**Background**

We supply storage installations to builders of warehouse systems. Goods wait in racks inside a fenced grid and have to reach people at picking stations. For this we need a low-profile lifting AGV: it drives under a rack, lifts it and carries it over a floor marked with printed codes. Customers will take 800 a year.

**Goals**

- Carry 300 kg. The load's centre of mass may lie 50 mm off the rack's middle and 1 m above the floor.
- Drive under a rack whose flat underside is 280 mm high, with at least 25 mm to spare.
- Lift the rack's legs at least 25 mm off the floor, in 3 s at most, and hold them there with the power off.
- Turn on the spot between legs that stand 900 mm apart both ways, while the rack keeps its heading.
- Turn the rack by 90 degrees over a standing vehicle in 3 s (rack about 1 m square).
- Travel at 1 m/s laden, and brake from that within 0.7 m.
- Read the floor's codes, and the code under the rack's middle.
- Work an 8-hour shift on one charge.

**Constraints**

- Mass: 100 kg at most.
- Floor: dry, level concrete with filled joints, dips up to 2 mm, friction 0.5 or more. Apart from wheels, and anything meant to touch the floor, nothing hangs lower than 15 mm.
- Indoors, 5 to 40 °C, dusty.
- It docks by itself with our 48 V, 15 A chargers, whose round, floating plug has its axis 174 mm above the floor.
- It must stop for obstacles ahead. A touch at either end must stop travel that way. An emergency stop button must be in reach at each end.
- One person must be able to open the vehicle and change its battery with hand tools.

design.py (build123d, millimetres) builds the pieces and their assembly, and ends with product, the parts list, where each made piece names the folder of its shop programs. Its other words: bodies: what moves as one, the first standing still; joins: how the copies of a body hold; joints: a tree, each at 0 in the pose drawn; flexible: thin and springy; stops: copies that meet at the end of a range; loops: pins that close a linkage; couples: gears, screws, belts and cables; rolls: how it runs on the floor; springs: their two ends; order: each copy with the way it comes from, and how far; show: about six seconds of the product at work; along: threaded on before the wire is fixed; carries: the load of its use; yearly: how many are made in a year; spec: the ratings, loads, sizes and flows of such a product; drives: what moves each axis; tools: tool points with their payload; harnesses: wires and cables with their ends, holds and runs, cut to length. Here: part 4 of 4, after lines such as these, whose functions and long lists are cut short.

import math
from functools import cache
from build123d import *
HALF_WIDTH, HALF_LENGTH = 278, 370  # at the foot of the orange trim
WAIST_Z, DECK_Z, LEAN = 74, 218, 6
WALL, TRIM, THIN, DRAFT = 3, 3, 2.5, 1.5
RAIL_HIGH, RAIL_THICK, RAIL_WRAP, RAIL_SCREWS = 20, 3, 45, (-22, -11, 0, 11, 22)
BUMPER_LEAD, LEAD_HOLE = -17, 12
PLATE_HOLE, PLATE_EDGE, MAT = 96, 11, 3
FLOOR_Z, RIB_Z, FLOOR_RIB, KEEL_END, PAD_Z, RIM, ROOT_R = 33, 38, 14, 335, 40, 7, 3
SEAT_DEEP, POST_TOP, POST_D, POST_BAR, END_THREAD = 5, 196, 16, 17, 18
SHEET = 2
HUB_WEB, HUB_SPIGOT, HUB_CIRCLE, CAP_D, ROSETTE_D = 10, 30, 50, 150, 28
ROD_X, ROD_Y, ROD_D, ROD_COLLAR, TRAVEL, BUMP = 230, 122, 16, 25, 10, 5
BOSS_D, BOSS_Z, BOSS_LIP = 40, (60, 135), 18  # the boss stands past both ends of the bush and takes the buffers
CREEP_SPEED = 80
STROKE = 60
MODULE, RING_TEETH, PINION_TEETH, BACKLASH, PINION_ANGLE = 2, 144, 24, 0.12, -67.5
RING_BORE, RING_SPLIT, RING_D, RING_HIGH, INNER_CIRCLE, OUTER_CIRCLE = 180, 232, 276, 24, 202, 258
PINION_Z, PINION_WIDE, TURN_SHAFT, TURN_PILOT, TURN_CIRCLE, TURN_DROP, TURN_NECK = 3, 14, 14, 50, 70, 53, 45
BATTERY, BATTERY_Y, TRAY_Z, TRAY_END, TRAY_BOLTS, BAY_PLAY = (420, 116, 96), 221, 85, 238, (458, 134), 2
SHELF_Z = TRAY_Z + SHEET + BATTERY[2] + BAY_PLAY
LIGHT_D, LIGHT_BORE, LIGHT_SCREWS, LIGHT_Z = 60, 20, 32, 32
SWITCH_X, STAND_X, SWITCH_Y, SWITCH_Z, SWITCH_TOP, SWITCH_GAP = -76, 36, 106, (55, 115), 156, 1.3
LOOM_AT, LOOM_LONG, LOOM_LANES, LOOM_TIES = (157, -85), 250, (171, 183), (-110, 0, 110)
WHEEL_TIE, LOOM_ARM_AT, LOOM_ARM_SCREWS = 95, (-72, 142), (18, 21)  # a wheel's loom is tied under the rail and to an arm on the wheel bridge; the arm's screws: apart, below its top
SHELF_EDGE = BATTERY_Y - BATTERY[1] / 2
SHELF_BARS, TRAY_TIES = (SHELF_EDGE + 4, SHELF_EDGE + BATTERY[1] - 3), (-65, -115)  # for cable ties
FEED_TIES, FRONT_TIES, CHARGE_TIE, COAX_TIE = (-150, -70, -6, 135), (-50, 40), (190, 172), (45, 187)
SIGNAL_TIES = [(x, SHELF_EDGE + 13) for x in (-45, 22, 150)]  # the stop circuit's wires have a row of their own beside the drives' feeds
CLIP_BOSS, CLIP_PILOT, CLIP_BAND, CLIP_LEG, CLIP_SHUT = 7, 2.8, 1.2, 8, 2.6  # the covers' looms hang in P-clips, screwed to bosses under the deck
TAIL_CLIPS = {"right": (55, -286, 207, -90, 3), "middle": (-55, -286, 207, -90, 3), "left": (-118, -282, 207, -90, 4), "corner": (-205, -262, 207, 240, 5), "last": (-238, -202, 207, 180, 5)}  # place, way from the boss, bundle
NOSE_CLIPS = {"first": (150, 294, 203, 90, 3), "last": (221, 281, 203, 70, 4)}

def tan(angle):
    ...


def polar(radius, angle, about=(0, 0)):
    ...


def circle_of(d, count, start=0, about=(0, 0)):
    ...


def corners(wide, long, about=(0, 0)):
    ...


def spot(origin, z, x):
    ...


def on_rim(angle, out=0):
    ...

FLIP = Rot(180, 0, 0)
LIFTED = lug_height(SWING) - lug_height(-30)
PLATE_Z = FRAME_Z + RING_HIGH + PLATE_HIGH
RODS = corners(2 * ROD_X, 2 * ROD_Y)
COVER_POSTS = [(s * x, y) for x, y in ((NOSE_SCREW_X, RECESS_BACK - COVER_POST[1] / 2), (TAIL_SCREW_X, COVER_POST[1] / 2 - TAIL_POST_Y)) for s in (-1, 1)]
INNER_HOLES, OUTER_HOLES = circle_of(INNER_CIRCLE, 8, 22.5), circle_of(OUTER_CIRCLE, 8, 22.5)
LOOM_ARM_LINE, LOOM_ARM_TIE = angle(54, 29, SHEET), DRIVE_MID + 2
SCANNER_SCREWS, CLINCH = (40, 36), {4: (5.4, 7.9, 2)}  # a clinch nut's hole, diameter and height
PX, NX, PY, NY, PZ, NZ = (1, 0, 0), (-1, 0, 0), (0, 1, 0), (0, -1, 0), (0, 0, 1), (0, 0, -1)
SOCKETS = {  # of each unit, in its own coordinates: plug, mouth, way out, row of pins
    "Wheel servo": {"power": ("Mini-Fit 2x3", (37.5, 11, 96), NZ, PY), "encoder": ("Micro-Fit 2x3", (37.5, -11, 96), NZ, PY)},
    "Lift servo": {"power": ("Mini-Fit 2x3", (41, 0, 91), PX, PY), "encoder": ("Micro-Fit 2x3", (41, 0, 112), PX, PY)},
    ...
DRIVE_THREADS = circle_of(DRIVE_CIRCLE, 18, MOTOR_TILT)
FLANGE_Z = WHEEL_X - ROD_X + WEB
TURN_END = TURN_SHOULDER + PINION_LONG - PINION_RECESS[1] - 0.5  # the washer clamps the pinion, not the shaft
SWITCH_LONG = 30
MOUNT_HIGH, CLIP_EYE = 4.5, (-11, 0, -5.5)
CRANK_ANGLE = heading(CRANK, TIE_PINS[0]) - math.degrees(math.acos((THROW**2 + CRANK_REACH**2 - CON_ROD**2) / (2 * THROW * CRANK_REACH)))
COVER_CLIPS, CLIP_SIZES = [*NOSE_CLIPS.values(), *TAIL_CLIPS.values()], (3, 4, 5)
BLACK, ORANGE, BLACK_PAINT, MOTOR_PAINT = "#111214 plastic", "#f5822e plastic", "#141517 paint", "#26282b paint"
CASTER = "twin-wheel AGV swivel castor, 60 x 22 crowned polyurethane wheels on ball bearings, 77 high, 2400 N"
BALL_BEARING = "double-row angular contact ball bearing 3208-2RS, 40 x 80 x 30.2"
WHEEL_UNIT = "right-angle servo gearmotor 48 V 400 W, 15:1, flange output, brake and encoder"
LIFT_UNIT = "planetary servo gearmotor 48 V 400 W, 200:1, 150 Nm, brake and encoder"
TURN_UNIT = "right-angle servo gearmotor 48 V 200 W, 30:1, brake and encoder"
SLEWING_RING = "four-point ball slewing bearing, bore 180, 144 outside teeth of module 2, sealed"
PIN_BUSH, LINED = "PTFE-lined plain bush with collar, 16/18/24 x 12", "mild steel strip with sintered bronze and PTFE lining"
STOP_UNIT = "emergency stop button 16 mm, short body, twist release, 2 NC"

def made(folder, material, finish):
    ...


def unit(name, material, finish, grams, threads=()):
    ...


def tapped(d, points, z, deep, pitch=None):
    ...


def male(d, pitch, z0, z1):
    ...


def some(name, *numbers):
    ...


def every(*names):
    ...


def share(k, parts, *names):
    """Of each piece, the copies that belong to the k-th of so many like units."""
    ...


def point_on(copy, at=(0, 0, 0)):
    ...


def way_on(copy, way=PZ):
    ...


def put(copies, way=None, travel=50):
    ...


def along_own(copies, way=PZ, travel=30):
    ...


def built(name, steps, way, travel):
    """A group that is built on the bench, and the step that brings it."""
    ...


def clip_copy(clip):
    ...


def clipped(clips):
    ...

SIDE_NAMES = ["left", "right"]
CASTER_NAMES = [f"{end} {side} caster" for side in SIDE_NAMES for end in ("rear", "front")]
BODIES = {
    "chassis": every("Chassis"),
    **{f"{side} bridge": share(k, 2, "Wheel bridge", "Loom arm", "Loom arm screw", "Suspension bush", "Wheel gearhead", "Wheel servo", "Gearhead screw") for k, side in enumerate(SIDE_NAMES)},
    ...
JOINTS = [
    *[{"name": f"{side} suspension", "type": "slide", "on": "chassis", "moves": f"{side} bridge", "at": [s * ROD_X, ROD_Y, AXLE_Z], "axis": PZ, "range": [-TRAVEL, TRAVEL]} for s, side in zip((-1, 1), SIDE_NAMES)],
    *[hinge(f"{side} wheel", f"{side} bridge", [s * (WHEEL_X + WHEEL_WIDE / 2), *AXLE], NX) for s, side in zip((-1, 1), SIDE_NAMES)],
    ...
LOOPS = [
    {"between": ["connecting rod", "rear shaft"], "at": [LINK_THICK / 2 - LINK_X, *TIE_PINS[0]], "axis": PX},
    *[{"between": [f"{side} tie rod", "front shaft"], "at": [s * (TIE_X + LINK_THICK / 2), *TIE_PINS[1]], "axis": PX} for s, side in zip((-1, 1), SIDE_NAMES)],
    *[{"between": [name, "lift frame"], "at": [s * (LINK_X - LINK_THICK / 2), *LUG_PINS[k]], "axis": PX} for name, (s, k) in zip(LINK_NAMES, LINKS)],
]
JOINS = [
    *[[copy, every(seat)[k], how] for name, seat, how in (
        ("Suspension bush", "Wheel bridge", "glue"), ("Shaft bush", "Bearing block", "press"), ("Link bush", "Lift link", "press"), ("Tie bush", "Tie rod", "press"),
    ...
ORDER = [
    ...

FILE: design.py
    *built("nose", [
        put(["Front cover-1"]), put(["Front trim-1"], PY, 330), put(["Scanner bezel-1"], PY, 70),
        *along_own(every("Display frame", "Display"), NZ, 12), *along_own(every("Display screw"), PZ, 10),
        put(["Stop button-1", "Stop head-1"], way_on("Stop button-1")), *along_own(["Panel nut-1"]), *clipped(NOSE_CLIPS),
    ], PY, 380),
    *built("tail", [
        put(["Rear cover-1"]), put(["Rear trim-1"], PZ, 160),
        put(["Stop button-2", "Stop head-2"], way_on("Stop button-2")), *along_own(every("Push button", "Key switch", "Aerial")),
        *along_own(some("Panel nut", 2, 3, 4, 5, 6) + every("Key switch nut", "Aerial nut")), *clipped(TAIL_CLIPS),
    ], NY, 380),
    *along_own(every("Cover screw"), PZ, 80),
    *built("top plate", [put(["Top plate-1"]), put(["Home target screw-1"], NZ)], PZ, 40),
    put(every("Plate screw"), PZ), put(every("Plate mat", "Mat plug", "Label insert"), PZ),
]

# ================================================================ wiring
LINK_NETS = ["+12V", "GND", "A2", "B2", "ON_A", "ON_B", "CHARGE_ON", "PILOT", "SENSE_A", "SENSE_B", "KEY", "GND"]
DRIVE_BUS = ["CANH", "CANL", "GND", "RELEASE", "STOP_A", "STOP_B", "AHEAD_A", "AHEAD_B", "ASTERN_A", "ASTERN_B"]
PANEL_NETS = {"stop": ["A1", "A2", "B1", "B2"], "button0": ["START", "GND"], "button1": ["PAUSE", "GND"], "button2": ["CHAIN", "CLEAR"], "button3": ["CHAIN", "RELEASE"], "key": ["KEY", "GND"]}
NOSE_NETS = {"stop": ["FEED_A", "A1", "FEED_B", "B1"], "display": ["+5V", "GND", "SHOW_TX", "SHOW_RX"]}
POWER_PINS = {"J1": ["GND", "BAT"], "J2": ["CHARGE", "DOCKED", "GND"], "J3": ["GND", "LOGIC", "RIGHT"], "J4": ["GND", "LOGIC", "LEFT"], "J5": LINK_NETS}
CONTROLLER_PINS = {
    "J1": LINK_NETS, "J2": sum(PANEL_NETS.values(), []), "J3": NOSE_NETS["stop"], "J4": ["FREE_A", "NOSE_A", "FEED_B", "NOSE_B"], "J5": ["STOP_A", "TAIL_A", "FEED_B", "TAIL_B"],
    "J6": DRIVE_BUS, "J7": DRIVE_BUS, "J8": ["CANH", "CANL", "GND", "BMS_OK"],
    "J9": ["+12V", "GND", "FAR_FREE", "FREE_A", "FREE_B", "FIELD"], "J10": ["+12V", "GND", "TX", "RX"],
    "J11": ["+12V", "GND", "LIFT_DOWN"], "J12": ["+12V", "GND", "LIFT_UP"], "J13": ["+12V", "GND", "HOME"],
}
COLOURS = ["brown", "white", "blue", "grey", "green", "yellow", "violet", "orange", "pink", "white-blue", "white-brown", "white-green", "white-red", "white-black"]
BOARDS_IN, EDGES_ON = "Gate screw-2", "Safety edge-2"


def plug(copy, socket="plug", **more):
    by, at, out, row = SOCKETS[copy.rpartition("-")[0]][socket]
    rating = {"amps": 13} if "Mini-Fit" in by else {}  # high-current contacts
    return {"on": copy, "by": by, "at": point_on(copy, at), "out": way_on(copy, out), "row": way_on(copy, row), "keyed": "by the colour of its housing", **rating, **more}


def headers(board, *refs):
    return {f"{board[0]}{ref}": {"board": f"{board} board-1", "ref": ref, "keyed": "by the colour of its housing"} for ref in refs}


def lead(copy, place=FLIP):
    return {"on": copy, "by": "lead", "at": point_on(copy, place.position), "out": way_on(copy, Plane(place).z_dir)}


def tie(copy, at, along):
    return {"tie": copy, "at": at, "along": along}


def tape(copy, at, along):
    return {"by": "tape", "on": copy, "at": at, "along": along}


def shelf_tie(x, y, thick):
    return tie("Electronics bridge-1", [x, y, SHELF_Z + thick / 2], PX)


def bracket_tie(number, thick):
    copy = f"Switch bracket-{number}"
    return tie(copy, point_on(copy, (SHEET / 2, 0, SWITCH_TOP - PAD_Z + thick / 2)), PY)


def mount_tie(number, thick):
    copy = f"Tie mount-{number}"
    return tie(copy, point_on(copy, (0, 0, MOUNT_HIGH + thick / 2)), way_on(copy, PX))


def rail_ties(side, lane, thick):
    return {f"rail{k}": tie(every("Loom rail")[side > 0], [side * LOOM_LANES[lane], LOOM_AT[1] + y, POST_TOP + thick / 2], PY) for k, y in enumerate(LOOM_TIES)}


def post_tape(number, dx, dy, z, along):
    x, y = COVER_POSTS[number - 1]
    return tape(f"Cover post-{number}", [x + dx, y + dy, z], along)


def deck_tape(x, y, thick, along):
    return tape("Rear cover-1", [x, y, DECK_Z - WALL - thick / 2], along)


def wall_tape(y, z, thick):
    """Down the rear cover's right wall."""
    inside = HALF_WIDTH - TRIM - WALL - (z - WAIST_Z) * tan(LEAN)
    return tape("Rear cover-1", [inside - thick / 2, y, z], (tan(LEAN), 0, -1))


def in_clips(clips):
    return {name: {"by": clip_copy(clip), "at": [*clip[:2], clip[2] - CLIP_BAND - clip[-1] / 2], "along": way_on(clip_copy(clip), PY)} for name, clip in clips.items()}


INLINE = {  # where a cover's wires part from the chassis: plug, place, way to the cover, the chassis's loom, the cover's group
    "tail cover": ("Micro-Fit 2x7", (-LOOM_LANES[1], -240, 150), NZ, "tail loom", "@tail"),
    "aerial lead": ("SMA", (230, -235, 150), NZ, "charging loom", "@tail"),
    "nose cover": ("Micro-Fit 2x4", (105, 299, 104), PX, "nose loom", "@nose"),
}


def chassis_half(name):
    by, at, way, _, group = INLINE[name]
    return {"by": by, "at": at, "out": [-v for v in way], "row": PY, "mates": name + ".inline", "after": group}


def cover_half(name):
    by, at, way, loom, group = INLINE[name]
    return {"by": by, "at": at, "out": way, "row": PY, "mates": loom + ".inline", "after": group}


def wires(a, b, nets, size, amps, first=1):
    colour = lambda k, net: "black" if net == "GND" else "red" if net in ("BAT", "LEFT", "RIGHT", "+12V", "+5V") else COLOURS[k]
    return [[net, f"{a}.{k + first}", f"{b}.{k + 1}", f"{size} {colour(k + first - 1, net)}", amps] for k, net in enumerate(nets)]


def fan_out(units, amps):
    """From a cover's inline plug to each of its units in turn."""
    found = []
    for name, nets in units.items():
        found += wires("inline", name, nets, "AWG26", amps, len(found) + 1)
    return found


def drive_feed(k, ref, ties, run, amps):
    cores = [("AWG12 silicone black", amps), ("AWG18 orange", 0.4), ("AWG12 silicone red", amps)]
    return {"name": f"{SIDE_NAMES[k]} drive feed", "after": BOARDS_IN, "ends": {**headers("Power", ref), "drive": plug(every("Servo drive")[k], "supply")},
            "holds": {name: shelf_tie(x, SHELF_BARS[0] - 1, 9) for name, x in zip("abc", ties)}, "runs": [["P" + ref, *run, "drive"]],
            "wires": [[net, f"P{ref}.{n}", f"drive.{n}", *core] for n, (net, core) in enumerate(zip(POWER_PINS[ref], cores), 1)]}


def cable(kind, d, a, b, nets, amps=0.1):
    return {"kind": kind, "d": d, "from": a, "to": b, "cores": [[net, str(k + 1), str(k + 1), COLOURS[k], amps] for k, net in enumerate(nets)]}


def motor_wires(axis, size, amps):
    cores = [("U", size + " brown", amps), ("V", size + " black", amps), ("W", size + " grey", amps), ("FRAME", size + " green-yellow", 0), ("BRAKE+", "AWG22 flex red", 0.2), ("BRAKE-", "AWG22 flex blue", 0.2)]
    return [[f"{axis} {net}", f"output.{k + 1}", f"motor.{k + 1}", wire, load] for k, (net, wire, load) in enumerate(cores)]


def encoder_cable(axis):
    return cable("4x0.08 screened robot cable", 3.4, "feedback", "encoder", [f"{axis} {net}" for net in ("5V", "0V", "DATA+", "DATA-")])


def motor_ends(servo, drive, axis):
    return {"motor": plug(servo, "power"), "output": plug(drive, "power " + axis)}


def encoder_ends(servo, drive, axis):
    return {"encoder": plug(servo, "encoder"), "feedback": plug(drive, "encoder " + axis)}


def can_cable(ref, unit, cores=3):
    return cable(f"{cores}x0.14 screened cable", {3: 3.2, 4: 3.6}[cores], "C" + ref, unit, CONTROLLER_PINS[ref][:cores])


def stop_wires(ref, unit):
    return wires("C" + ref, unit, DRIVE_BUS, "AWG26", 0.02)[3:]


def sensor_cable(ref, unit):
    return cable(f"{len(CONTROLLER_PINS[ref])}x0.14 robot cable", 3, "C" + ref, unit, CONTROLLER_PINS[ref], 0.15)


def wheel_loom(k, side):
    (servo, drive, arm), half = share(k, 2, "Wheel servo", "Servo drive", "Loom arm"), 5
    return {"name": f"{side} wheel loom", "after": "Keeper screw-2", "ends": {**motor_ends(servo, drive, "A"), **encoder_ends(servo, drive, "A")},
            "holds": {"arm": tie(arm, point_on(arm, (LOOM_ARM_TIE, 0, -half)), PY),
                      "rail": tie(every("Loom rail")[k], [(2 * k - 1) * LOOM_LANES[0], LOOM_AT[1] + WHEEL_TIE, POST_TOP - SHEET - half], PY)},
            "runs": [["motor", 70, "arm"], ["encoder", 74, "arm"], {"via": ["arm", 108, "rail"], "cover": "braid"}, ["rail", 70, "output"], ["rail", 75, "feedback"]],
            "wires": motor_wires(side, "AWG16 silicone", 10), "cables": [encoder_cable(side)]}


def light_lead(k, name):
    camera = every("Camera")[k]
    return {"name": name + " light", "after": "Light screw-4", "ends": {"camera": plug(camera, "light"), "ring": {"board": every("Light ring")[k], "ref": "J1"}},
            "runs": [["camera", 45, point_on(camera, (0, -42, 22)), "ring"]], "wires": wires("camera", "ring", ["+5V", "GND"], "AWG28", 0.15)}


def edge_ends(ref, copy):
    """The edge's own lead is threaded through the rim before its housing goes on."""
    return {"C" + ref: {**headers("Controller", ref)["C" + ref], "fitted_in_place": True}, "edge": lead(copy, on_rim(BUMPER_LEAD, RAIL_THICK) * FLIP)}


def contact_ring(copy, k, angle):
    x, z = polar(1, angle)
    return {"on": copy, "by": "ring M5", "at": point_on(every("Contact nut")[k], (0, 0, 4.7)), "out": (x, 0, z), "row": PY}


CAMERA_NAMES = ["upper", "lower"]
ALONG_RAIL = {"via": ["rail0", LOOM_TIES[2] + 1, "rail1", LOOM_TIES[2] + 1, "rail2"], "cover": "braid"}

# Rails   48 V, 25 A: battery, by 6 mm2 and XT90, to the power board (30 A fuse); through two transistor switches in series, a 15 A fuse,
#         AWG12 and MR60 to each servo drive; braking current returns to the battery through their diodes, also when they are off
#         48 V, 15 A: charging socket, by AWG12 and MR60, through the charge switch and a 20 A fuse to the battery
#         48 V, 3 A fuse: LOGIC, from battery or charger, switched by the key and by no stop; the drives' logic, encoders and brakes, and the converter
#         12 V, 2.5 A fuse: converter on the power board; controller, stop circuit, scanner, sensors and computer
#         5 V, 1.5 A: computer, to both cameras with their light rings and to the display; 3.3 V, 1 A: regulator on the controller
# Motors  left wheel: left drive, axis A; right wheel: right drive, axis A; each by its own loom, which is tied on both sides of the suspension
#         turntable: left drive, axis B, by the turntable loom; lift: right drive, axis B, by the lift loom; each brake is on its motor's plug
# Inputs  lift down, lift up, plate home: controller J11 to J13, turntable loom; scanner: J9, nose loom; four buttons and the key: J2, tail loom
# Stop    two channels, each with its own fuse and feed switch, run through the front button (J3) and the rear button (J2). Each holds one
#         transistor switch on, and one force-guided relay that holds itself; both relays lie in series in each safe stop input of the drives.
#         A relay that has dropped comes back only by a fresh press of the third button, and only if its fellow has dropped too.
#         The brakes close without current. The fourth button opens the wheels' brakes while it is held, whatever stop is open
# Guards  the front edge (J4) and the scanner bar only travel ahead, the rear edge (J5) only travel astern, at the drives' safe direction inputs,
#         so the vehicle can back off, turn its plate and lower it. An edge's relay stays dropped until the third button is pressed
# Covers  each has its own loom in screwed clips with a service loop, and is unplugged when it has been drawn off 250 mm
HARNESSES = [
    *[wheel_loom(k, side) for k, side in enumerate(SIDE_NAMES)],
    *[light_lead(k, name) for k, name in enumerate(CAMERA_NAMES)],
    {"name": "camera loom", "after": BOARDS_IN,
     "ends": {**{name: plug(copy, "data") for name, copy in zip(CAMERA_NAMES, every("Camera"))}, **{name + " port": plug("Navigation computer-1", name + " camera") for name in CAMERA_NAMES}},
     "holds": {"edge": tape("Electronics bridge-1", [12, SHELF_EDGE - 3.4, SHELF_Z], PZ), "bracket": bracket_tie(2, 7)},
     "runs": [["upper port", 55, "edge"], ["lower port", 55, "edge"], ["edge", 90, [13, 159, 150], [20, 148, 134], [28, 134, 148], "bracket"], ["bracket", 100, [24, 58, 156], "upper"], ["bracket", 110, [26, 58, 138], "lower"]],
     "cables": [cable("4x0.08 screened cable", 2.8, name + " port", name, [f"{name} {net}" for net in ("VBUS", "D-", "D+", "0V")], 0.5) for name in CAMERA_NAMES]},
    {"name": "battery lead", "after": BOARDS_IN, "ends": {**headers("Power", "J1"), "battery": plug("Battery-1", "power")},
     "runs": [["PJ1", 100, [250, 222, 168], "battery"]], "wires": wires("PJ1", "battery", POWER_PINS["J1"], "6 mm2 silicone", 25)},
    {"name": "battery bus", "after": BOARDS_IN, "ends": {**headers("Controller", "J8"), "battery": plug("Battery-1", "bus")},
     "runs": [["CJ8", 115, [-242, 231, 167], "battery"]], "cables": [can_cable("J8", "battery", 4)]},
    {"name": "left drive bus", "after": BOARDS_IN, "ends": {**headers("Controller", "J6"), "drive": plug("Servo drive-1", "bus")},
     "runs": [["CJ6", 165, [-232, 186, 195], [-192, 132, 186], "drive"]], "wires": stop_wires("J6", "drive"), "cables": [can_cable("J6", "drive")]},
    {"name": "computer lead", "after": "Board screw-12", "ends": {**headers("Controller", "J10"), "computer": plug("Navigation computer-1", "host")},
     "runs": [["CJ10", 46, [-72, 232, 211], "computer"]], "wires": wires("CJ10", "computer", CONTROLLER_PINS["J10"], "AWG24", 1)},
    drive_feed(0, "J4", FEED_TIES[2::-1], [84, [50, 163, 196], "a", 65, "b", 81, "c", 78, [-166, 140, 190]], 14),
    drive_feed(1, "J3", FEED_TIES[3:], [62, "a", 95, [176, 142, 190]], 10),
    {"name": "signal loom", "after": BOARDS_IN, "ends": {**headers("Power", "J5"), **headers("Controller", "J1", "J7"), "drive": plug("Servo drive-2", "bus")},
     "holds": {name: shelf_tie(*at, 8) for name, at in zip("abc", SIGNAL_TIES)},
     "runs": [["CJ1", 55, "a"], ["CJ7", 80, [-92, 172, 203], "a"], {"via": ["a", 69, "b"], "cover": "braid"}, ["b", 110, [60, 180, 208], [95, 170, 208], "PJ5"], ["b", 135, [60, 183, 191], [110, 180, 190], "c", 110, [168, 150, 200], "drive"]],
     "wires": wires("PJ5", "CJ1", LINK_NETS[:2], "AWG24", 1.9) + wires("PJ5", "CJ1", LINK_NETS, "AWG26", 0.1)[2:] + stop_wires("J7", "drive"), "cables": [can_cable("J7", "drive")]},
    {"name": "lift loom", "after": BOARDS_IN, "ends": {**motor_ends("Lift servo-1", "Servo drive-2", "B"), **encoder_ends("Lift servo-1", "Servo drive-2", "B")}, "holds": rail_ties(1, 0, 10),
     "runs": [ALONG_RAIL, ["motor", 70, "rail0"], ["encoder", 82, "rail0"], ["rail2", 95, [166, 75, 194], "output"], ["rail2", 100, [176, 75, 194], "feedback"]],
     "wires": motor_wires("lift", "AWG16 silicone", 10), "cables": [encoder_cable("lift")]},
    {"name": "turntable loom", "after": BOARDS_IN,
     "ends": {**motor_ends("Turn servo-1", "Servo drive-1", "B"), **encoder_ends("Turn servo-1", "Servo drive-1", "B"), **headers("Controller", "J11", "J12", "J13"),
              "down": lead("Inductive switch-1"), "up": lead("Inductive switch-2"), "home": lead("Inductive switch-3")},
     "holds": {"clip": {"by": "Loom clip-1", "at": point_on("Loom clip-1", CLIP_EYE), "along": PY}, "bracket": bracket_tie(1, 9), "riser": {"at": [-135, SHELF_EDGE - 7.5, SHELF_Z - 16], "along": PZ}, "drive": mount_tie(1, 7),
               "inner": tie("Battery tray-1", [TRAY_TIES[0], 155, TRAY_Z + 22], PX), "outer": tie("Battery tray-1", [TRAY_TIES[1], 154, TRAY_Z + 22], PX)},
     "runs": [["motor", 75, "clip"], ["encoder", 72, "clip"], ["home", 85, [-60, -62, 200], "clip"], {"via": ["clip", 160, "bracket"], "cover": "braid"}, ["bracket", 105, [-80, 140, 138], "outer", 88, [-160, 145, 106], "drive"],
              ["drive", 90, [-174, 120, 176], "output"], ["drive", 100, [-172, 120, 182], "feedback"], ["down", 96, [-42, 130, 78], "inner"], ["up", 80, [-40, 130, 111], "inner"],
              ["inner", 52, "outer", 80, [-138, 155, 137], "riser"], ["riser", 52, "CJ11"], ["riser", 52, "CJ12"], ["riser", 52, "CJ13"]],
     "wires": motor_wires("turn", "AWG20 silicone", 5), "cables": [encoder_cable("turn"), sensor_cable("J11", "down"), sensor_cable("J12", "up"), sensor_cable("J13", "home")]},

    {"name": "charging loom", "after": BOARDS_IN,
     "ends": {**headers("Power", "J2"), "plus": contact_ring("Charging contact-1", 0, 0), "pilot": contact_ring("Pilot contact-1", 1, 90), "minus": contact_ring("Charging contact-2", 2, -45),
              "inline": chassis_half("aerial lead"), "radio": plug("Navigation computer-1", "aerial")},
     "holds": {"post": post_tape(4, 0, 12.5, 125, PX), **rail_ties(1, 1, 10), "shelf": tie("Electronics bridge-1", [*CHARGE_TIE, SHELF_Z + 4.5], PY), "coax": shelf_tie(*COAX_TIE, 2.4)},
     "runs": [["plus", 125, "post"], ["minus", 130, "post"], ["pilot", 170, [15, -307, 200], "post"], ["post", 210, [186, -292, 170], [204, -250, 196], "rail0"],
              ["inline", 95, [215, -232, 198], "rail0"], ALONG_RAIL, ["rail2", 150, [188, 110, 198], "shelf"],
              ["shelf", 130, [215, 198, 198], [238, 222, 207], [232, 250, 202], "PJ2"], ["shelf", 176, [176, 203, 189], [140, 198, 189], "coax", 90, [-8, 176, 195], "radio"]],
     "wires": [["CHARGE", "PJ2.1", "plus.1", "AWG12 silicone red", 15], ["DOCKED", "PJ2.2", "pilot.1", "AWG18 white", 0.01], ["GND", "PJ2.3", "minus.1", "AWG12 silicone black", 15]],
     "cables": [{"kind": "coax", "d": 2, "from": "inline", "to": "radio"}]},
    {"name": "aerial lead", "after": "Aerial nut-1", "ends": {"aerial": lead("Aerial-1", spot((6, 0, -7), PX, PY)), "inline": cover_half("aerial lead")},
     "holds": {"corner": deck_tape(232, -226, 2.4, PY), "wall": wall_tape(-175, 160, 3)},
     "runs": [["aerial", 136, [230, -276, 180], "corner", 95, "wall", 215, [246, -200, 100], "inline"]], "cables": [{"kind": "coax", "d": 2, "from": "aerial", "to": "inline"}]},
    {"name": "rear edge lead", "after": EDGES_ON, "ends": edge_ends("J5", "Safety edge-2"), "holds": {**rail_ties(-1, 0, 3.4), "seat": mount_tie(2, 3)},
     "runs": [["CJ5", 172, [-168, 110, 204], "rail2"], ALONG_RAIL["via"], ["rail0", 150, [-160, -224, 175], [-168, -210, 115], "seat", 135, [-158, -285, 92], [-150, -312, 64], "edge"]], "cables": [sensor_cable("J5", "edge")]},
    {"name": "front edge lead", "after": EDGES_ON, "ends": edge_ends("J4", "Safety edge-1"), "holds": {"left": post_tape(1, -14.2, -2, 105, NZ), "right": post_tape(2, 0, 9.7, 60, PX)},
     "runs": [["CJ4", 135, [-112, 296, 185], "left", 145, [-50, 310, 68], "right", 140, [125, 306, 55], "edge"]], "cables": [sensor_cable("J4", "edge")]},
    {"name": "tail loom", "after": BOARDS_IN, "ends": {**headers("Controller", "J2"), "inline": chassis_half("tail cover")}, "holds": rail_ties(-1, 1, 6),
     "runs": [["CJ2", 166, [-180, 110, 203], "rail2"], ALONG_RAIL, ["rail0", 70, "inline"]], "wires": wires("CJ2", "inline", CONTROLLER_PINS["J2"], "AWG26", 0.1)},
    {"name": "tail cover", "after": "Aerial nut-1",
     "ends": {"inline": cover_half("tail cover"), "stop": plug("Stop button-2"), "key": plug("Key switch-1"), **{f"button{k}": plug(copy) for k, copy in enumerate(every("Push button"))}},
     "holds": in_clips(TAIL_CLIPS),
     "runs": [["button0", 115, [108, -300, 190], "right"], ["button1", 90, [76, -308, 190], "right"], ["key", 130, [92, -316, 160], "right"], ["right", 112, "middle", 65, "left"], ["button2", 100, [-80, -308, 190], "left"], ["button3", 80, [-104, -300, 188], "left"],
              ["left", 93, "corner"], ["stop", 90, [-176, -274, 180], "corner"], ["corner", 74, "last"], {"via": ["last", 280, [-248, -184, 178], [-252, -205, 125], [-240, -265, 104], [-200, -262, 104], "inline"], "cover": "braid"}],
     "wires": fan_out(PANEL_NETS, 0.1)},
    {"name": "nose loom", "after": BOARDS_IN,
     "ends": {**headers("Controller", "J3", "J9"), "inline": chassis_half("nose cover"), "scanner": plug("Laser scanner-1"), "computer": plug("Navigation computer-1", "display")},
     "holds": {**{name: shelf_tie(x, SHELF_BARS[1], 6) for name, x in zip("ab", FRONT_TIES)}, "post": post_tape(2, 15.5, -2, 132, NZ)},
     "runs": [["CJ3", 75, [-90, 291, 195], "a"], ["CJ9", 50, [-76, 286, 195], "a"], ["a", 74, [-12, 290, 203], "scanner"], ["a", 92, "b", 80, "post", 50, "inline"], ["computer", 39, "b"]],
     "wires": wires("inline", "CJ3", NOSE_NETS["stop"], "AWG26", 0.2) + wires("inline", "computer", NOSE_NETS["display"], "AWG26", 0.2, 5) + wires("CJ9", "scanner", CONTROLLER_PINS["J9"], "AWG26", 0.3)},
    {"name": "nose cover", "after": "Panel nut-1", "ends": {"inline": cover_half("nose cover"), "stop": plug("Stop button-1"), "display": plug("Display-1")},
     "holds": in_clips(NOSE_CLIPS),
     "runs": [["display", 80, [122, 296, 182], "first", 75, "last"], ["stop", 80, [184, 288, 184], "last"], {"via": ["last", 290, [248, 264, 170], [250, 255, 115], [240, 295, 104], [205, 305, 104], "inline"], "cover": "braid"}],
     "wires": fan_out(NOSE_NETS, 0.2)},
]

product = {
    "name": "Low-profile warehouse lifting AGV",
    "yearly": 800,
    "pieces": {
        "Chassis": made("chassis", "aluminium A356", BLACK_PAINT),
        "Caster seat": made("caster_seat", "mild steel S235", "zinc steel"),
        "Mirrored caster seat": made("mirrored_caster_seat", "mild steel S235", "zinc steel"),
        "Caster cup": made("caster_cup", "ABS", BLACK),
        "Caster plate": unit(CASTER, "steel", "zinc steel", 280),
        "Caster fork": unit(CASTER, "steel", "zinc steel", 240),
        "Caster wheels": unit(CASTER, "polyurethane", "dark grey rubber", 150),
        "Caster screw": {"bought": "ISO4762 M6x12"},
        "Seat screw": {"bought": "ISO10642 M8x20"},
        "Antistatic strap": unit("antistatic strap, conductive rubber, 16 x 2", "rubber", "black rubber", 3),
        "Strap screw": {"bought": "ISO7380 M4x10"},
        "Cap post": made("cap_post", "aluminium 6061-T6", "aluminium"),
        "Cover post": made("cover_post", "aluminium 6061-T6", "aluminium"),
        "Cover post screw": {"bought": "ISO10642 M5x25"},
        "Post screw": {"bought": "ISO10642 M8x25"},
        "Wheel bridge": made("wheel_bridge", "aluminium A356", "aluminium"),
        "Loom arm": made("loom_arm", "galvanised steel DX51D", "zinc steel"),
        "Loom arm screw": {"bought": "ISO7380 M4x10"},
        "Suspension bush": unit("linear ball bush 16 x 28 x 70, long, 1230 N", "steel", "steel", 145),
        "Wheel gearhead": unit(WHEEL_UNIT, "aluminium", "aluminium", 1900, tapped(6, DRIVE_THREADS, 0, 8)),
        "Wheel servo": unit(WHEEL_UNIT, "aluminium", MOTOR_PAINT, 1600),
        "Wheel flange": unit(WHEEL_UNIT, "steel", "steel", 400, tapped(6, circle_of(HUB_CIRCLE, 6), FLANGE_Z, 14) + tapped(6, [(0, 0)], FLANGE_Z + HUB_WEB, 14)),
        "Gearhead screw": {"bought": "ISO10642 M6x20"},
        "Wheel hub": made("wheel_hub", "aluminium A356", "aluminium"),
        "Tread": made("tread", "TPU", "#1b1c1e rubber"),
        "Wheel screw": {"bought": "ISO4762 M6x20"},
        "Hub cap": made("hub_cap", "ABS", BLACK),
        "Hub rosette": made("hub_rosette", "brass C360", "brass"),
        "Hub cap screw": {"bought": "ISO10642 M6x45"},
        "Buffer ring": made("buffer_ring", "rubber NBR", "black rubber"),
        "Suspension rod": made("suspension_rod", "steel C45", "steel"),
        "Bump ring": made("bump_ring", "rubber NBR", "black rubber"),
        "Rod screw": {"bought": "ISO10642 M8x25"},
        "Spring": made("spring", "spring steel", "blackened steel"),
        "Cap plate": made("cap_plate", "mild steel S235", "zinc steel"),
        "Loom rail": made("loom_rail", "galvanised steel DX51D", "zinc steel"),
        "Edge guard": unit("adhesive-lined grommet strip for 2 mm sheet, 40 long", "PVC", BLACK, 1),
        "Loom rail screw": {"bought": "ISO7380 M4x8"},
        "Cap plate screw": {"bought": "ISO10642 M8x35"},
        "Cross shaft": made("cross_shaft", "alloy steel 42CrMo4", "steel"),
        "Key": unit("round-ended key 8 x 7 x 40 to DIN 6885", "steel C45", "steel", 17),
        "Bell crank": made("bell_crank", "structural steel S355", "zinc steel"),
        "Bell crank boss": made("bell_crank_boss", "structural steel S355", "zinc steel"),
        "Bearing block": made("bearing_block", "aluminium 6061-T6", "aluminium"),
        "Shaft bush": unit("PTFE-lined plain bush with collar, 25/28/35 x 21.5", LINED, "tin-plated steel", 22),
        "Block screw": {"bought": "ISO4762 M8x60"},
        "Lift link": made("lift_link", "structural steel S355", "zinc steel"),
        "Link bush": unit(PIN_BUSH, LINED, "tin-plated steel", 6),
        "Tie rod": made("tie_rod", "structural steel S355", "zinc steel"),
        "Tie bush": unit(PIN_BUSH, LINED, "tin-plated steel", 6),
        "Connecting rod": made("connecting_rod", "structural steel S355", "zinc steel"),
        "Rod bush": unit(PIN_BUSH, LINED, "tin-plated steel", 6),
        "Needle bearing": unit("drawn cup needle bearing HK1612, 16 x 22 x 12", "steel", "steel", 12),
        "Link pin": made("link_pin", "case-hardening steel 16MnCr5", "steel"),
        "Double pin": made("double_pin", "case-hardening steel 16MnCr5", "steel"),
        "Crank pin": made("crank_pin", "case-hardening steel 16MnCr5", "steel"),
        "Circlip": {**unit("shaft circlip DIN 471 16 x 1, groove 15.2 x 1.1", "spring steel", "blackened steel", 0.8), "flexible": True},
        "Crank": made("crank", "steel C45", "blackened steel"),
        "Crank key": unit("round-ended key 8 x 7 x 45 to DIN 6885", "steel C45", "steel", 19),
        "Crank bearing": unit(BALL_BEARING, "steel", "steel", 290),
        "Crank bearing inner ring": unit(BALL_BEARING, "steel", "steel", 290),
        "Set screw": {"bought": "ISO4026 M6x10"},
        "Lift bracket": made("lift_bracket", "aluminium 6061-T6", "aluminium"),
        "Dowel": {"bought": "ISO2338 6x20"},
        "Bracket screw": {"bought": "ISO4762 M8x45"},
        "Lift gearhead": unit(LIFT_UNIT, "steel", "aluminium", 3600),
        "Lift servo": unit(LIFT_UNIT, "aluminium", MOTOR_PAINT, 1600),
        "Lift output": unit(LIFT_UNIT, "steel", "steel", 200),
        "Lift drive screw": {"bought": "ISO4762 M6x25"},
        "Guide post": made("guide_post", "steel C45", "steel"),
        "Stop washer": unit("large washer ISO 7093 M8, 8.4 x 24 x 2", "steel", "zinc steel", 6),
        "Stop screw": {"bought": "ISO7380 M8x16"},
        "Lift frame": made("lift_frame", "aluminium A356", BLACK_PAINT),
        "Guide bush": unit("linear ball bush 20 x 32 x 42, standard, 882 N", "steel", "steel", 87),
        "Turn gearhead": unit(TURN_UNIT, "aluminium", "aluminium", 1400, tapped(5, circle_of(TURN_CIRCLE, 4, 45), 0, 13)),
        "Turn servo": unit(TURN_UNIT, "aluminium", MOTOR_PAINT, 1200),
        "Turn output": unit(TURN_UNIT, "steel", "steel", 36, tapped(5, [(0, 0)], TURN_END, 14)),
        "Turn drive screw": {"bought": "ISO10642 M5x25"},
        "Pinion key": unit("round-ended key 5 x 5 x 20 to DIN 6885", "steel C45", "steel", 4),
        "Pinion": made("pinion", "alloy steel 42CrMo4", "steel"),
        "Pinion washer": unit("wide washer M5, 5.3 x 20 x 1.2", "steel", "zinc steel", 3),
        "Pinion screw": {"bought": "ISO7380 M5x12"},
        "Slewing inner ring": unit(SLEWING_RING, "steel", "steel", 2500),
        "Slewing outer ring": unit(SLEWING_RING, "steel", "steel", 3000, tapped(8, OUTER_HOLES, RING_HIGH, 18)),
        "Ring screw": {"bought": "ISO4762 M8x25"},
        "Guard skirt": made("guard_skirt", "ABS", BLACK),
        "Skirt screw": {"bought": "ISO7380 M4x10", "finish": "blackened steel"},
        "Top plate": made("top_plate", "aluminium A356", "#202226 paint"),
        "Plate screw": {"bought": "ISO10642 M8x30"},
        "Home target screw": {"bought": "ISO7380 M6x10"},
        "Plate mat": made("plate_mat", "rubber NBR", "#2e3036 rubber"),
        "Mat plug": made("mat_plug", "rubber NBR", "#2e3036 rubber"),
        "Label insert": made("label_insert", "PC", "#9a9da1 plastic"),
        "Camera window": made("camera_window", "acrylic", "clear"),
        "Window screw": {"bought": "ISO7380 M3x10", "finish": "blackened steel"},
        "Camera bridge": made("camera_bridge", "galvanised steel DX51D", "zinc steel"),
        "Camera": unit("code-reading camera with lens and light output, USB, 5 V 2 W", "aluminium", MOTOR_PAINT, 90, tapped(3, circle_of(LIGHT_SCREWS, 2), LIGHT_Z, 8)),
        "Camera screw": {"bought": "ISO4762 M4x14"},
        "Camera nut": {"bought": "ISO10511 M4"},
        "Light ring": made("light_ring", "FR4", "black plastic"),
        "Light screw": {"bought": "ISO7380 M3x6"},
        "Foot screw": {"bought": "ISO7380 M4x10"},
        "Switch bracket": made("switch_bracket", "galvanised steel DX51D", "zinc steel"),
        "Inductive switch": unit("inductive proximity sensor M8 x 1, range 3 mm, NPN, 10 to 30 V, with lead", "stainless steel", "stainless steel", 12, male(8, 1, 0, SWITCH_LONG)),
        "Switch nut": {"bought": "ISO4035 M8x1"},
        "Scanner bracket": made("scanner_bracket", "galvanised steel DX51D", "zinc steel"),
        "Laser scanner": unit("laser obstacle scanner, 12 V 3 W, three PNP field outputs that are high while clear, 2 s restart delay, field select input", "PC", BLACK, 210, [{"male": False, "d": 4, "pitch": 0.7, "from": [x, 0, z], "to": [x, 9, z]} for x, z in corners(*SCANNER_SCREWS)]),
        "Scanner screw": {"bought": "ISO7380 M4x8"},
        "Socket bracket": made("socket_bracket", "structural steel S355", "zinc steel"),
        "Socket bracket screw": {"bought": "ISO4762 M8x20"},
        "Socket body": made("socket_body", "PA6-GF30 V0", "#222326 plastic"),
        "Socket screw": {"bought": "ISO7380 M4x10"},
        "Charging contact": made("charging_contact", "brass C360", "silver"),
        "Pilot contact": made("pilot_contact", "brass C360", "silver"),
        "Contact nut": {"bought": "ISO4032 M5"},
        "Servo drive": unit("two-axis servo drive, 48 V, 2 x 10 A, 30 A peak, soft start, logic supply, CAN, two-channel safe stop, two-channel safe direction inputs for each way of axis A, brake outputs, release input for axis A's brake", "aluminium", MOTOR_PAINT, 420),
        "Servo drive screw": {"bought": "ISO7380 M4x12"},
        "Battery tray": made("battery_tray", "galvanised steel DX51D", "zinc steel"),
        "Battery": unit("LiFePO4 battery pack 48 V 20 Ah with BMS protection, thermistor, shunt, isolator and pull handle", "steel", "#27466b paint", 10000),
        "Battery pad": made("battery_pad", "foam", "black foam"),
        "Electronics bridge": made("electronics_bridge", "galvanised steel DX51D", "zinc steel"),
        "Battery gate": made("battery_gate", "galvanised steel DX51D", "zinc steel"),
        "Gate nut": {"bought": "CLINCH M4"},
        "Gate screw": {"bought": "ISO7380 M4x10"},
        "Tray screw": {"bought": "ISO4762 M5x16"},
        "Tray front screw": {"bought": "ISO4762 M5x10"},
        "Standoff": {"bought": "STANDOFF M3x8"},
        "Controller board": made("controller_board", "FR4", "green plastic"),
        "Power board": made("power_board", "FR4", "green plastic"),
        "Navigation computer": unit("navigation computer with Wi-Fi radio, 12 V 6 W", "aluminium", "aluminium", 150),
        "Board screw": {"bought": "ISO7380 M3x6"},
        "Tie mount": unit("self-adhesive cable tie mount 19 x 19", "PA6", "white plastic", 1),
        "Loom clip": unit("nylon P-clip for 8 mm, M4", "PA6", BLACK, 1),
        "Clip screw": {"bought": "ISO7380 M4x10"},
        "Bumper rail": made("bumper_rail", "aluminium 6063-T6", "aluminium"),
        "Rail screw": {"bought": "ISO10642 M4x10"},
        "Safety edge": unit("pressure-sensitive safety edge 40 x 15, EPDM, two NC strips, with lead", "rubber EPDM", "#1d1e21 rubber", 260),
        "Front cover": made("front_cover", "PC-ABS", BLACK),
        "Front trim": made("front_trim", "ABS", ORANGE),
        "Scanner bezel": made("scanner_bezel", "ABS", BLACK),
        "Display frame": made("display_frame", "ABS", BLACK),
        "Display": unit("3.5 inch serial TFT display module, 5 V 1 W", "glass", "#aeb6c0 plastic", 60),
        "Display screw": {"bought": "TAPPING 2.9x6.5"},
        "Rear cover": made("rear_cover", "PC-ABS", BLACK),
        "Rear trim": made("rear_trim", "ABS", ORANGE),
        "Stop button": unit(STOP_UNIT, "PA6", "#e8b81c plastic", 14, male(16, 1, -11.5, 0)),
        "Stop head": unit(STOP_UNIT, "PA6", "#d8262c plastic", 6),
        "Push button": unit("push button 16 mm, momentary, 1 NO, short body, 3 A", "aluminium", "#2a2b2e paint", 10, male(16, 1, -17.5, 0)),
        "Panel nut": unit("panel nut M16 x 1", "brass", "nickel", 3, tapped(16, [(0, 0)], 3, 3, 1)),
        "Key switch": unit("key switch 12 mm, on-off, 1 A", "zinc", "chrome", 12, male(12, 1, -15.5, 0)),
        "Key switch nut": unit("panel nut M12 x 1", "brass", "nickel", 1.2, tapped(12, [(0, 0)], 2.5, 2.5, 1)),
        "Aerial": unit("dual-band Wi-Fi puck aerial with coax lead and SMA plug", "ABS", BLACK, 22, male(12, 1, -9, 0)),
        "Aerial nut": unit("panel nut M12 x 1", "brass", "nickel", 1.2, tapped(12, [(0, 0)], 2.5, 2.5, 1)),
        **{f"Cover clip {d} mm": unit(f"nylon P-clip {d} mm, 10 wide, M4, black", "PA6", BLACK, 0.6) for d in CLIP_SIZES},
        "Cover clip screw": {"bought": "TAPPING 3.5x9.5"},
        "Cover keeper": made("cover_keeper", "aluminium 6061-T6", "black anodised aluminium"),
        "Keeper screw": {"bought": "ISO7380 M5x20", "finish": "blackened steel"},
        "Cover screw": {"bought": "ISO4762 M4x14", "finish": "blackened steel"},
        "Wheel arch": made("wheel_arch", "ABS", BLACK),
        "Arch screw": {"bought": "ISO7380 M4x10", "finish": "blackened steel"},
    },
    "bodies": BODIES,
    "joins": JOINS,
    "joints": JOINTS,
    "loops": LOOPS,
    "couples": [{"follows": "pinion", "drive": "turntable", "ratio": -RING_TEETH / PINION_TEETH, "between": ["Pinion-1", "Slewing outer ring-1"]}],
    "stops": [
        *[{"joint": f"{side} suspension", "at": -TRAVEL, "between": [f"Wheel bridge-{k + 1}", f"Buffer ring-{2 * k + 1}"]} for k, side in enumerate(SIDE_NAMES)],
        *[{"joint": f"{side} suspension", "at": TRAVEL, "between": [f"Wheel bridge-{k + 1}", f"Bump ring-{2 * k + 1}"]} for k, side in enumerate(SIDE_NAMES)],
        {"joint": "lift", "at": round(-LIFTED, 2), "between": ["Guide bush-1", "Guide post-1"]},
        {"joint": "lift", "at": round(STROKE - LIFTED, 2), "between": ["Guide bush-1", "Stop washer-1"]},
    ],
    "springs": [{"copy": copy, "from": [f"{SIDE_NAMES[x > 0]} bridge", [x, y, BOSS_Z[1]]], "to": ["chassis", [x, y, POST_TOP]]} for copy, (x, y) in zip(every("Spring"), RODS)],
    "rolls": {"along": PY, "wheels": [[f"{side} wheel", copy] for side, copy in zip(SIDE_NAMES, every("Tread"))] + [[name + " wheel", copy] for name, copy in zip(CASTER_NAMES, every("Caster wheels"))]},
    "drives": [  # 1.27 N m (400 W) and 0.64 N m (200 W) at 3000 rpm, less the gearing's losses; the lift is held to its gearhead's rating
        *[{"joint": f"{side} wheel", "by": share(k, 2, "Wheel gearhead", "Wheel flange"), "rated": 17, "peak": 48, "speed": 1200, "brake": True} for k, side in enumerate(SIDE_NAMES)],
        {"joint": "lift crank", "by": ["Lift gearhead-1", "Lift output-1"], "rated": 150, "peak": 240, "speed": 90, "brake": True},
        {"joint": "turntable", "by": ["Turn gearhead-1", "Turn output-1"], "rated": 90, "peak": 180, "speed": 100, "brake": True},
    ],
    "tools": [{"on": "Plate mat-1", "at": [0, 0, PLATE_Z + MAT], "payload_kg": 300}],
    "carries": [{"on": ["Top plate-1"], "newtons": 2940}],
    "order": ORDER,
    "harnesses": HARNESSES,
    "show": [
        {"move": {"lift crank": round(CRANK_ANGLE, 1)}, "seconds": 1.4},
        {"move": {"roll": 300}, "seconds": 1.2},
        {"move": {"lift crank": round(CRANK_ANGLE + 180, 1)}, "seconds": 2},
        {"move": {"turntable": 180}, "seconds": 2},
        {"move": {"roll": 600}, "seconds": 2},
        {"move": {"roll": 600 - CREEP_SPEED / 2}, "seconds": 1},
    ],
    "spec": {"size": [560, 760, None], "grams": 90000, "volts": 48, "run_hours": 8},
}
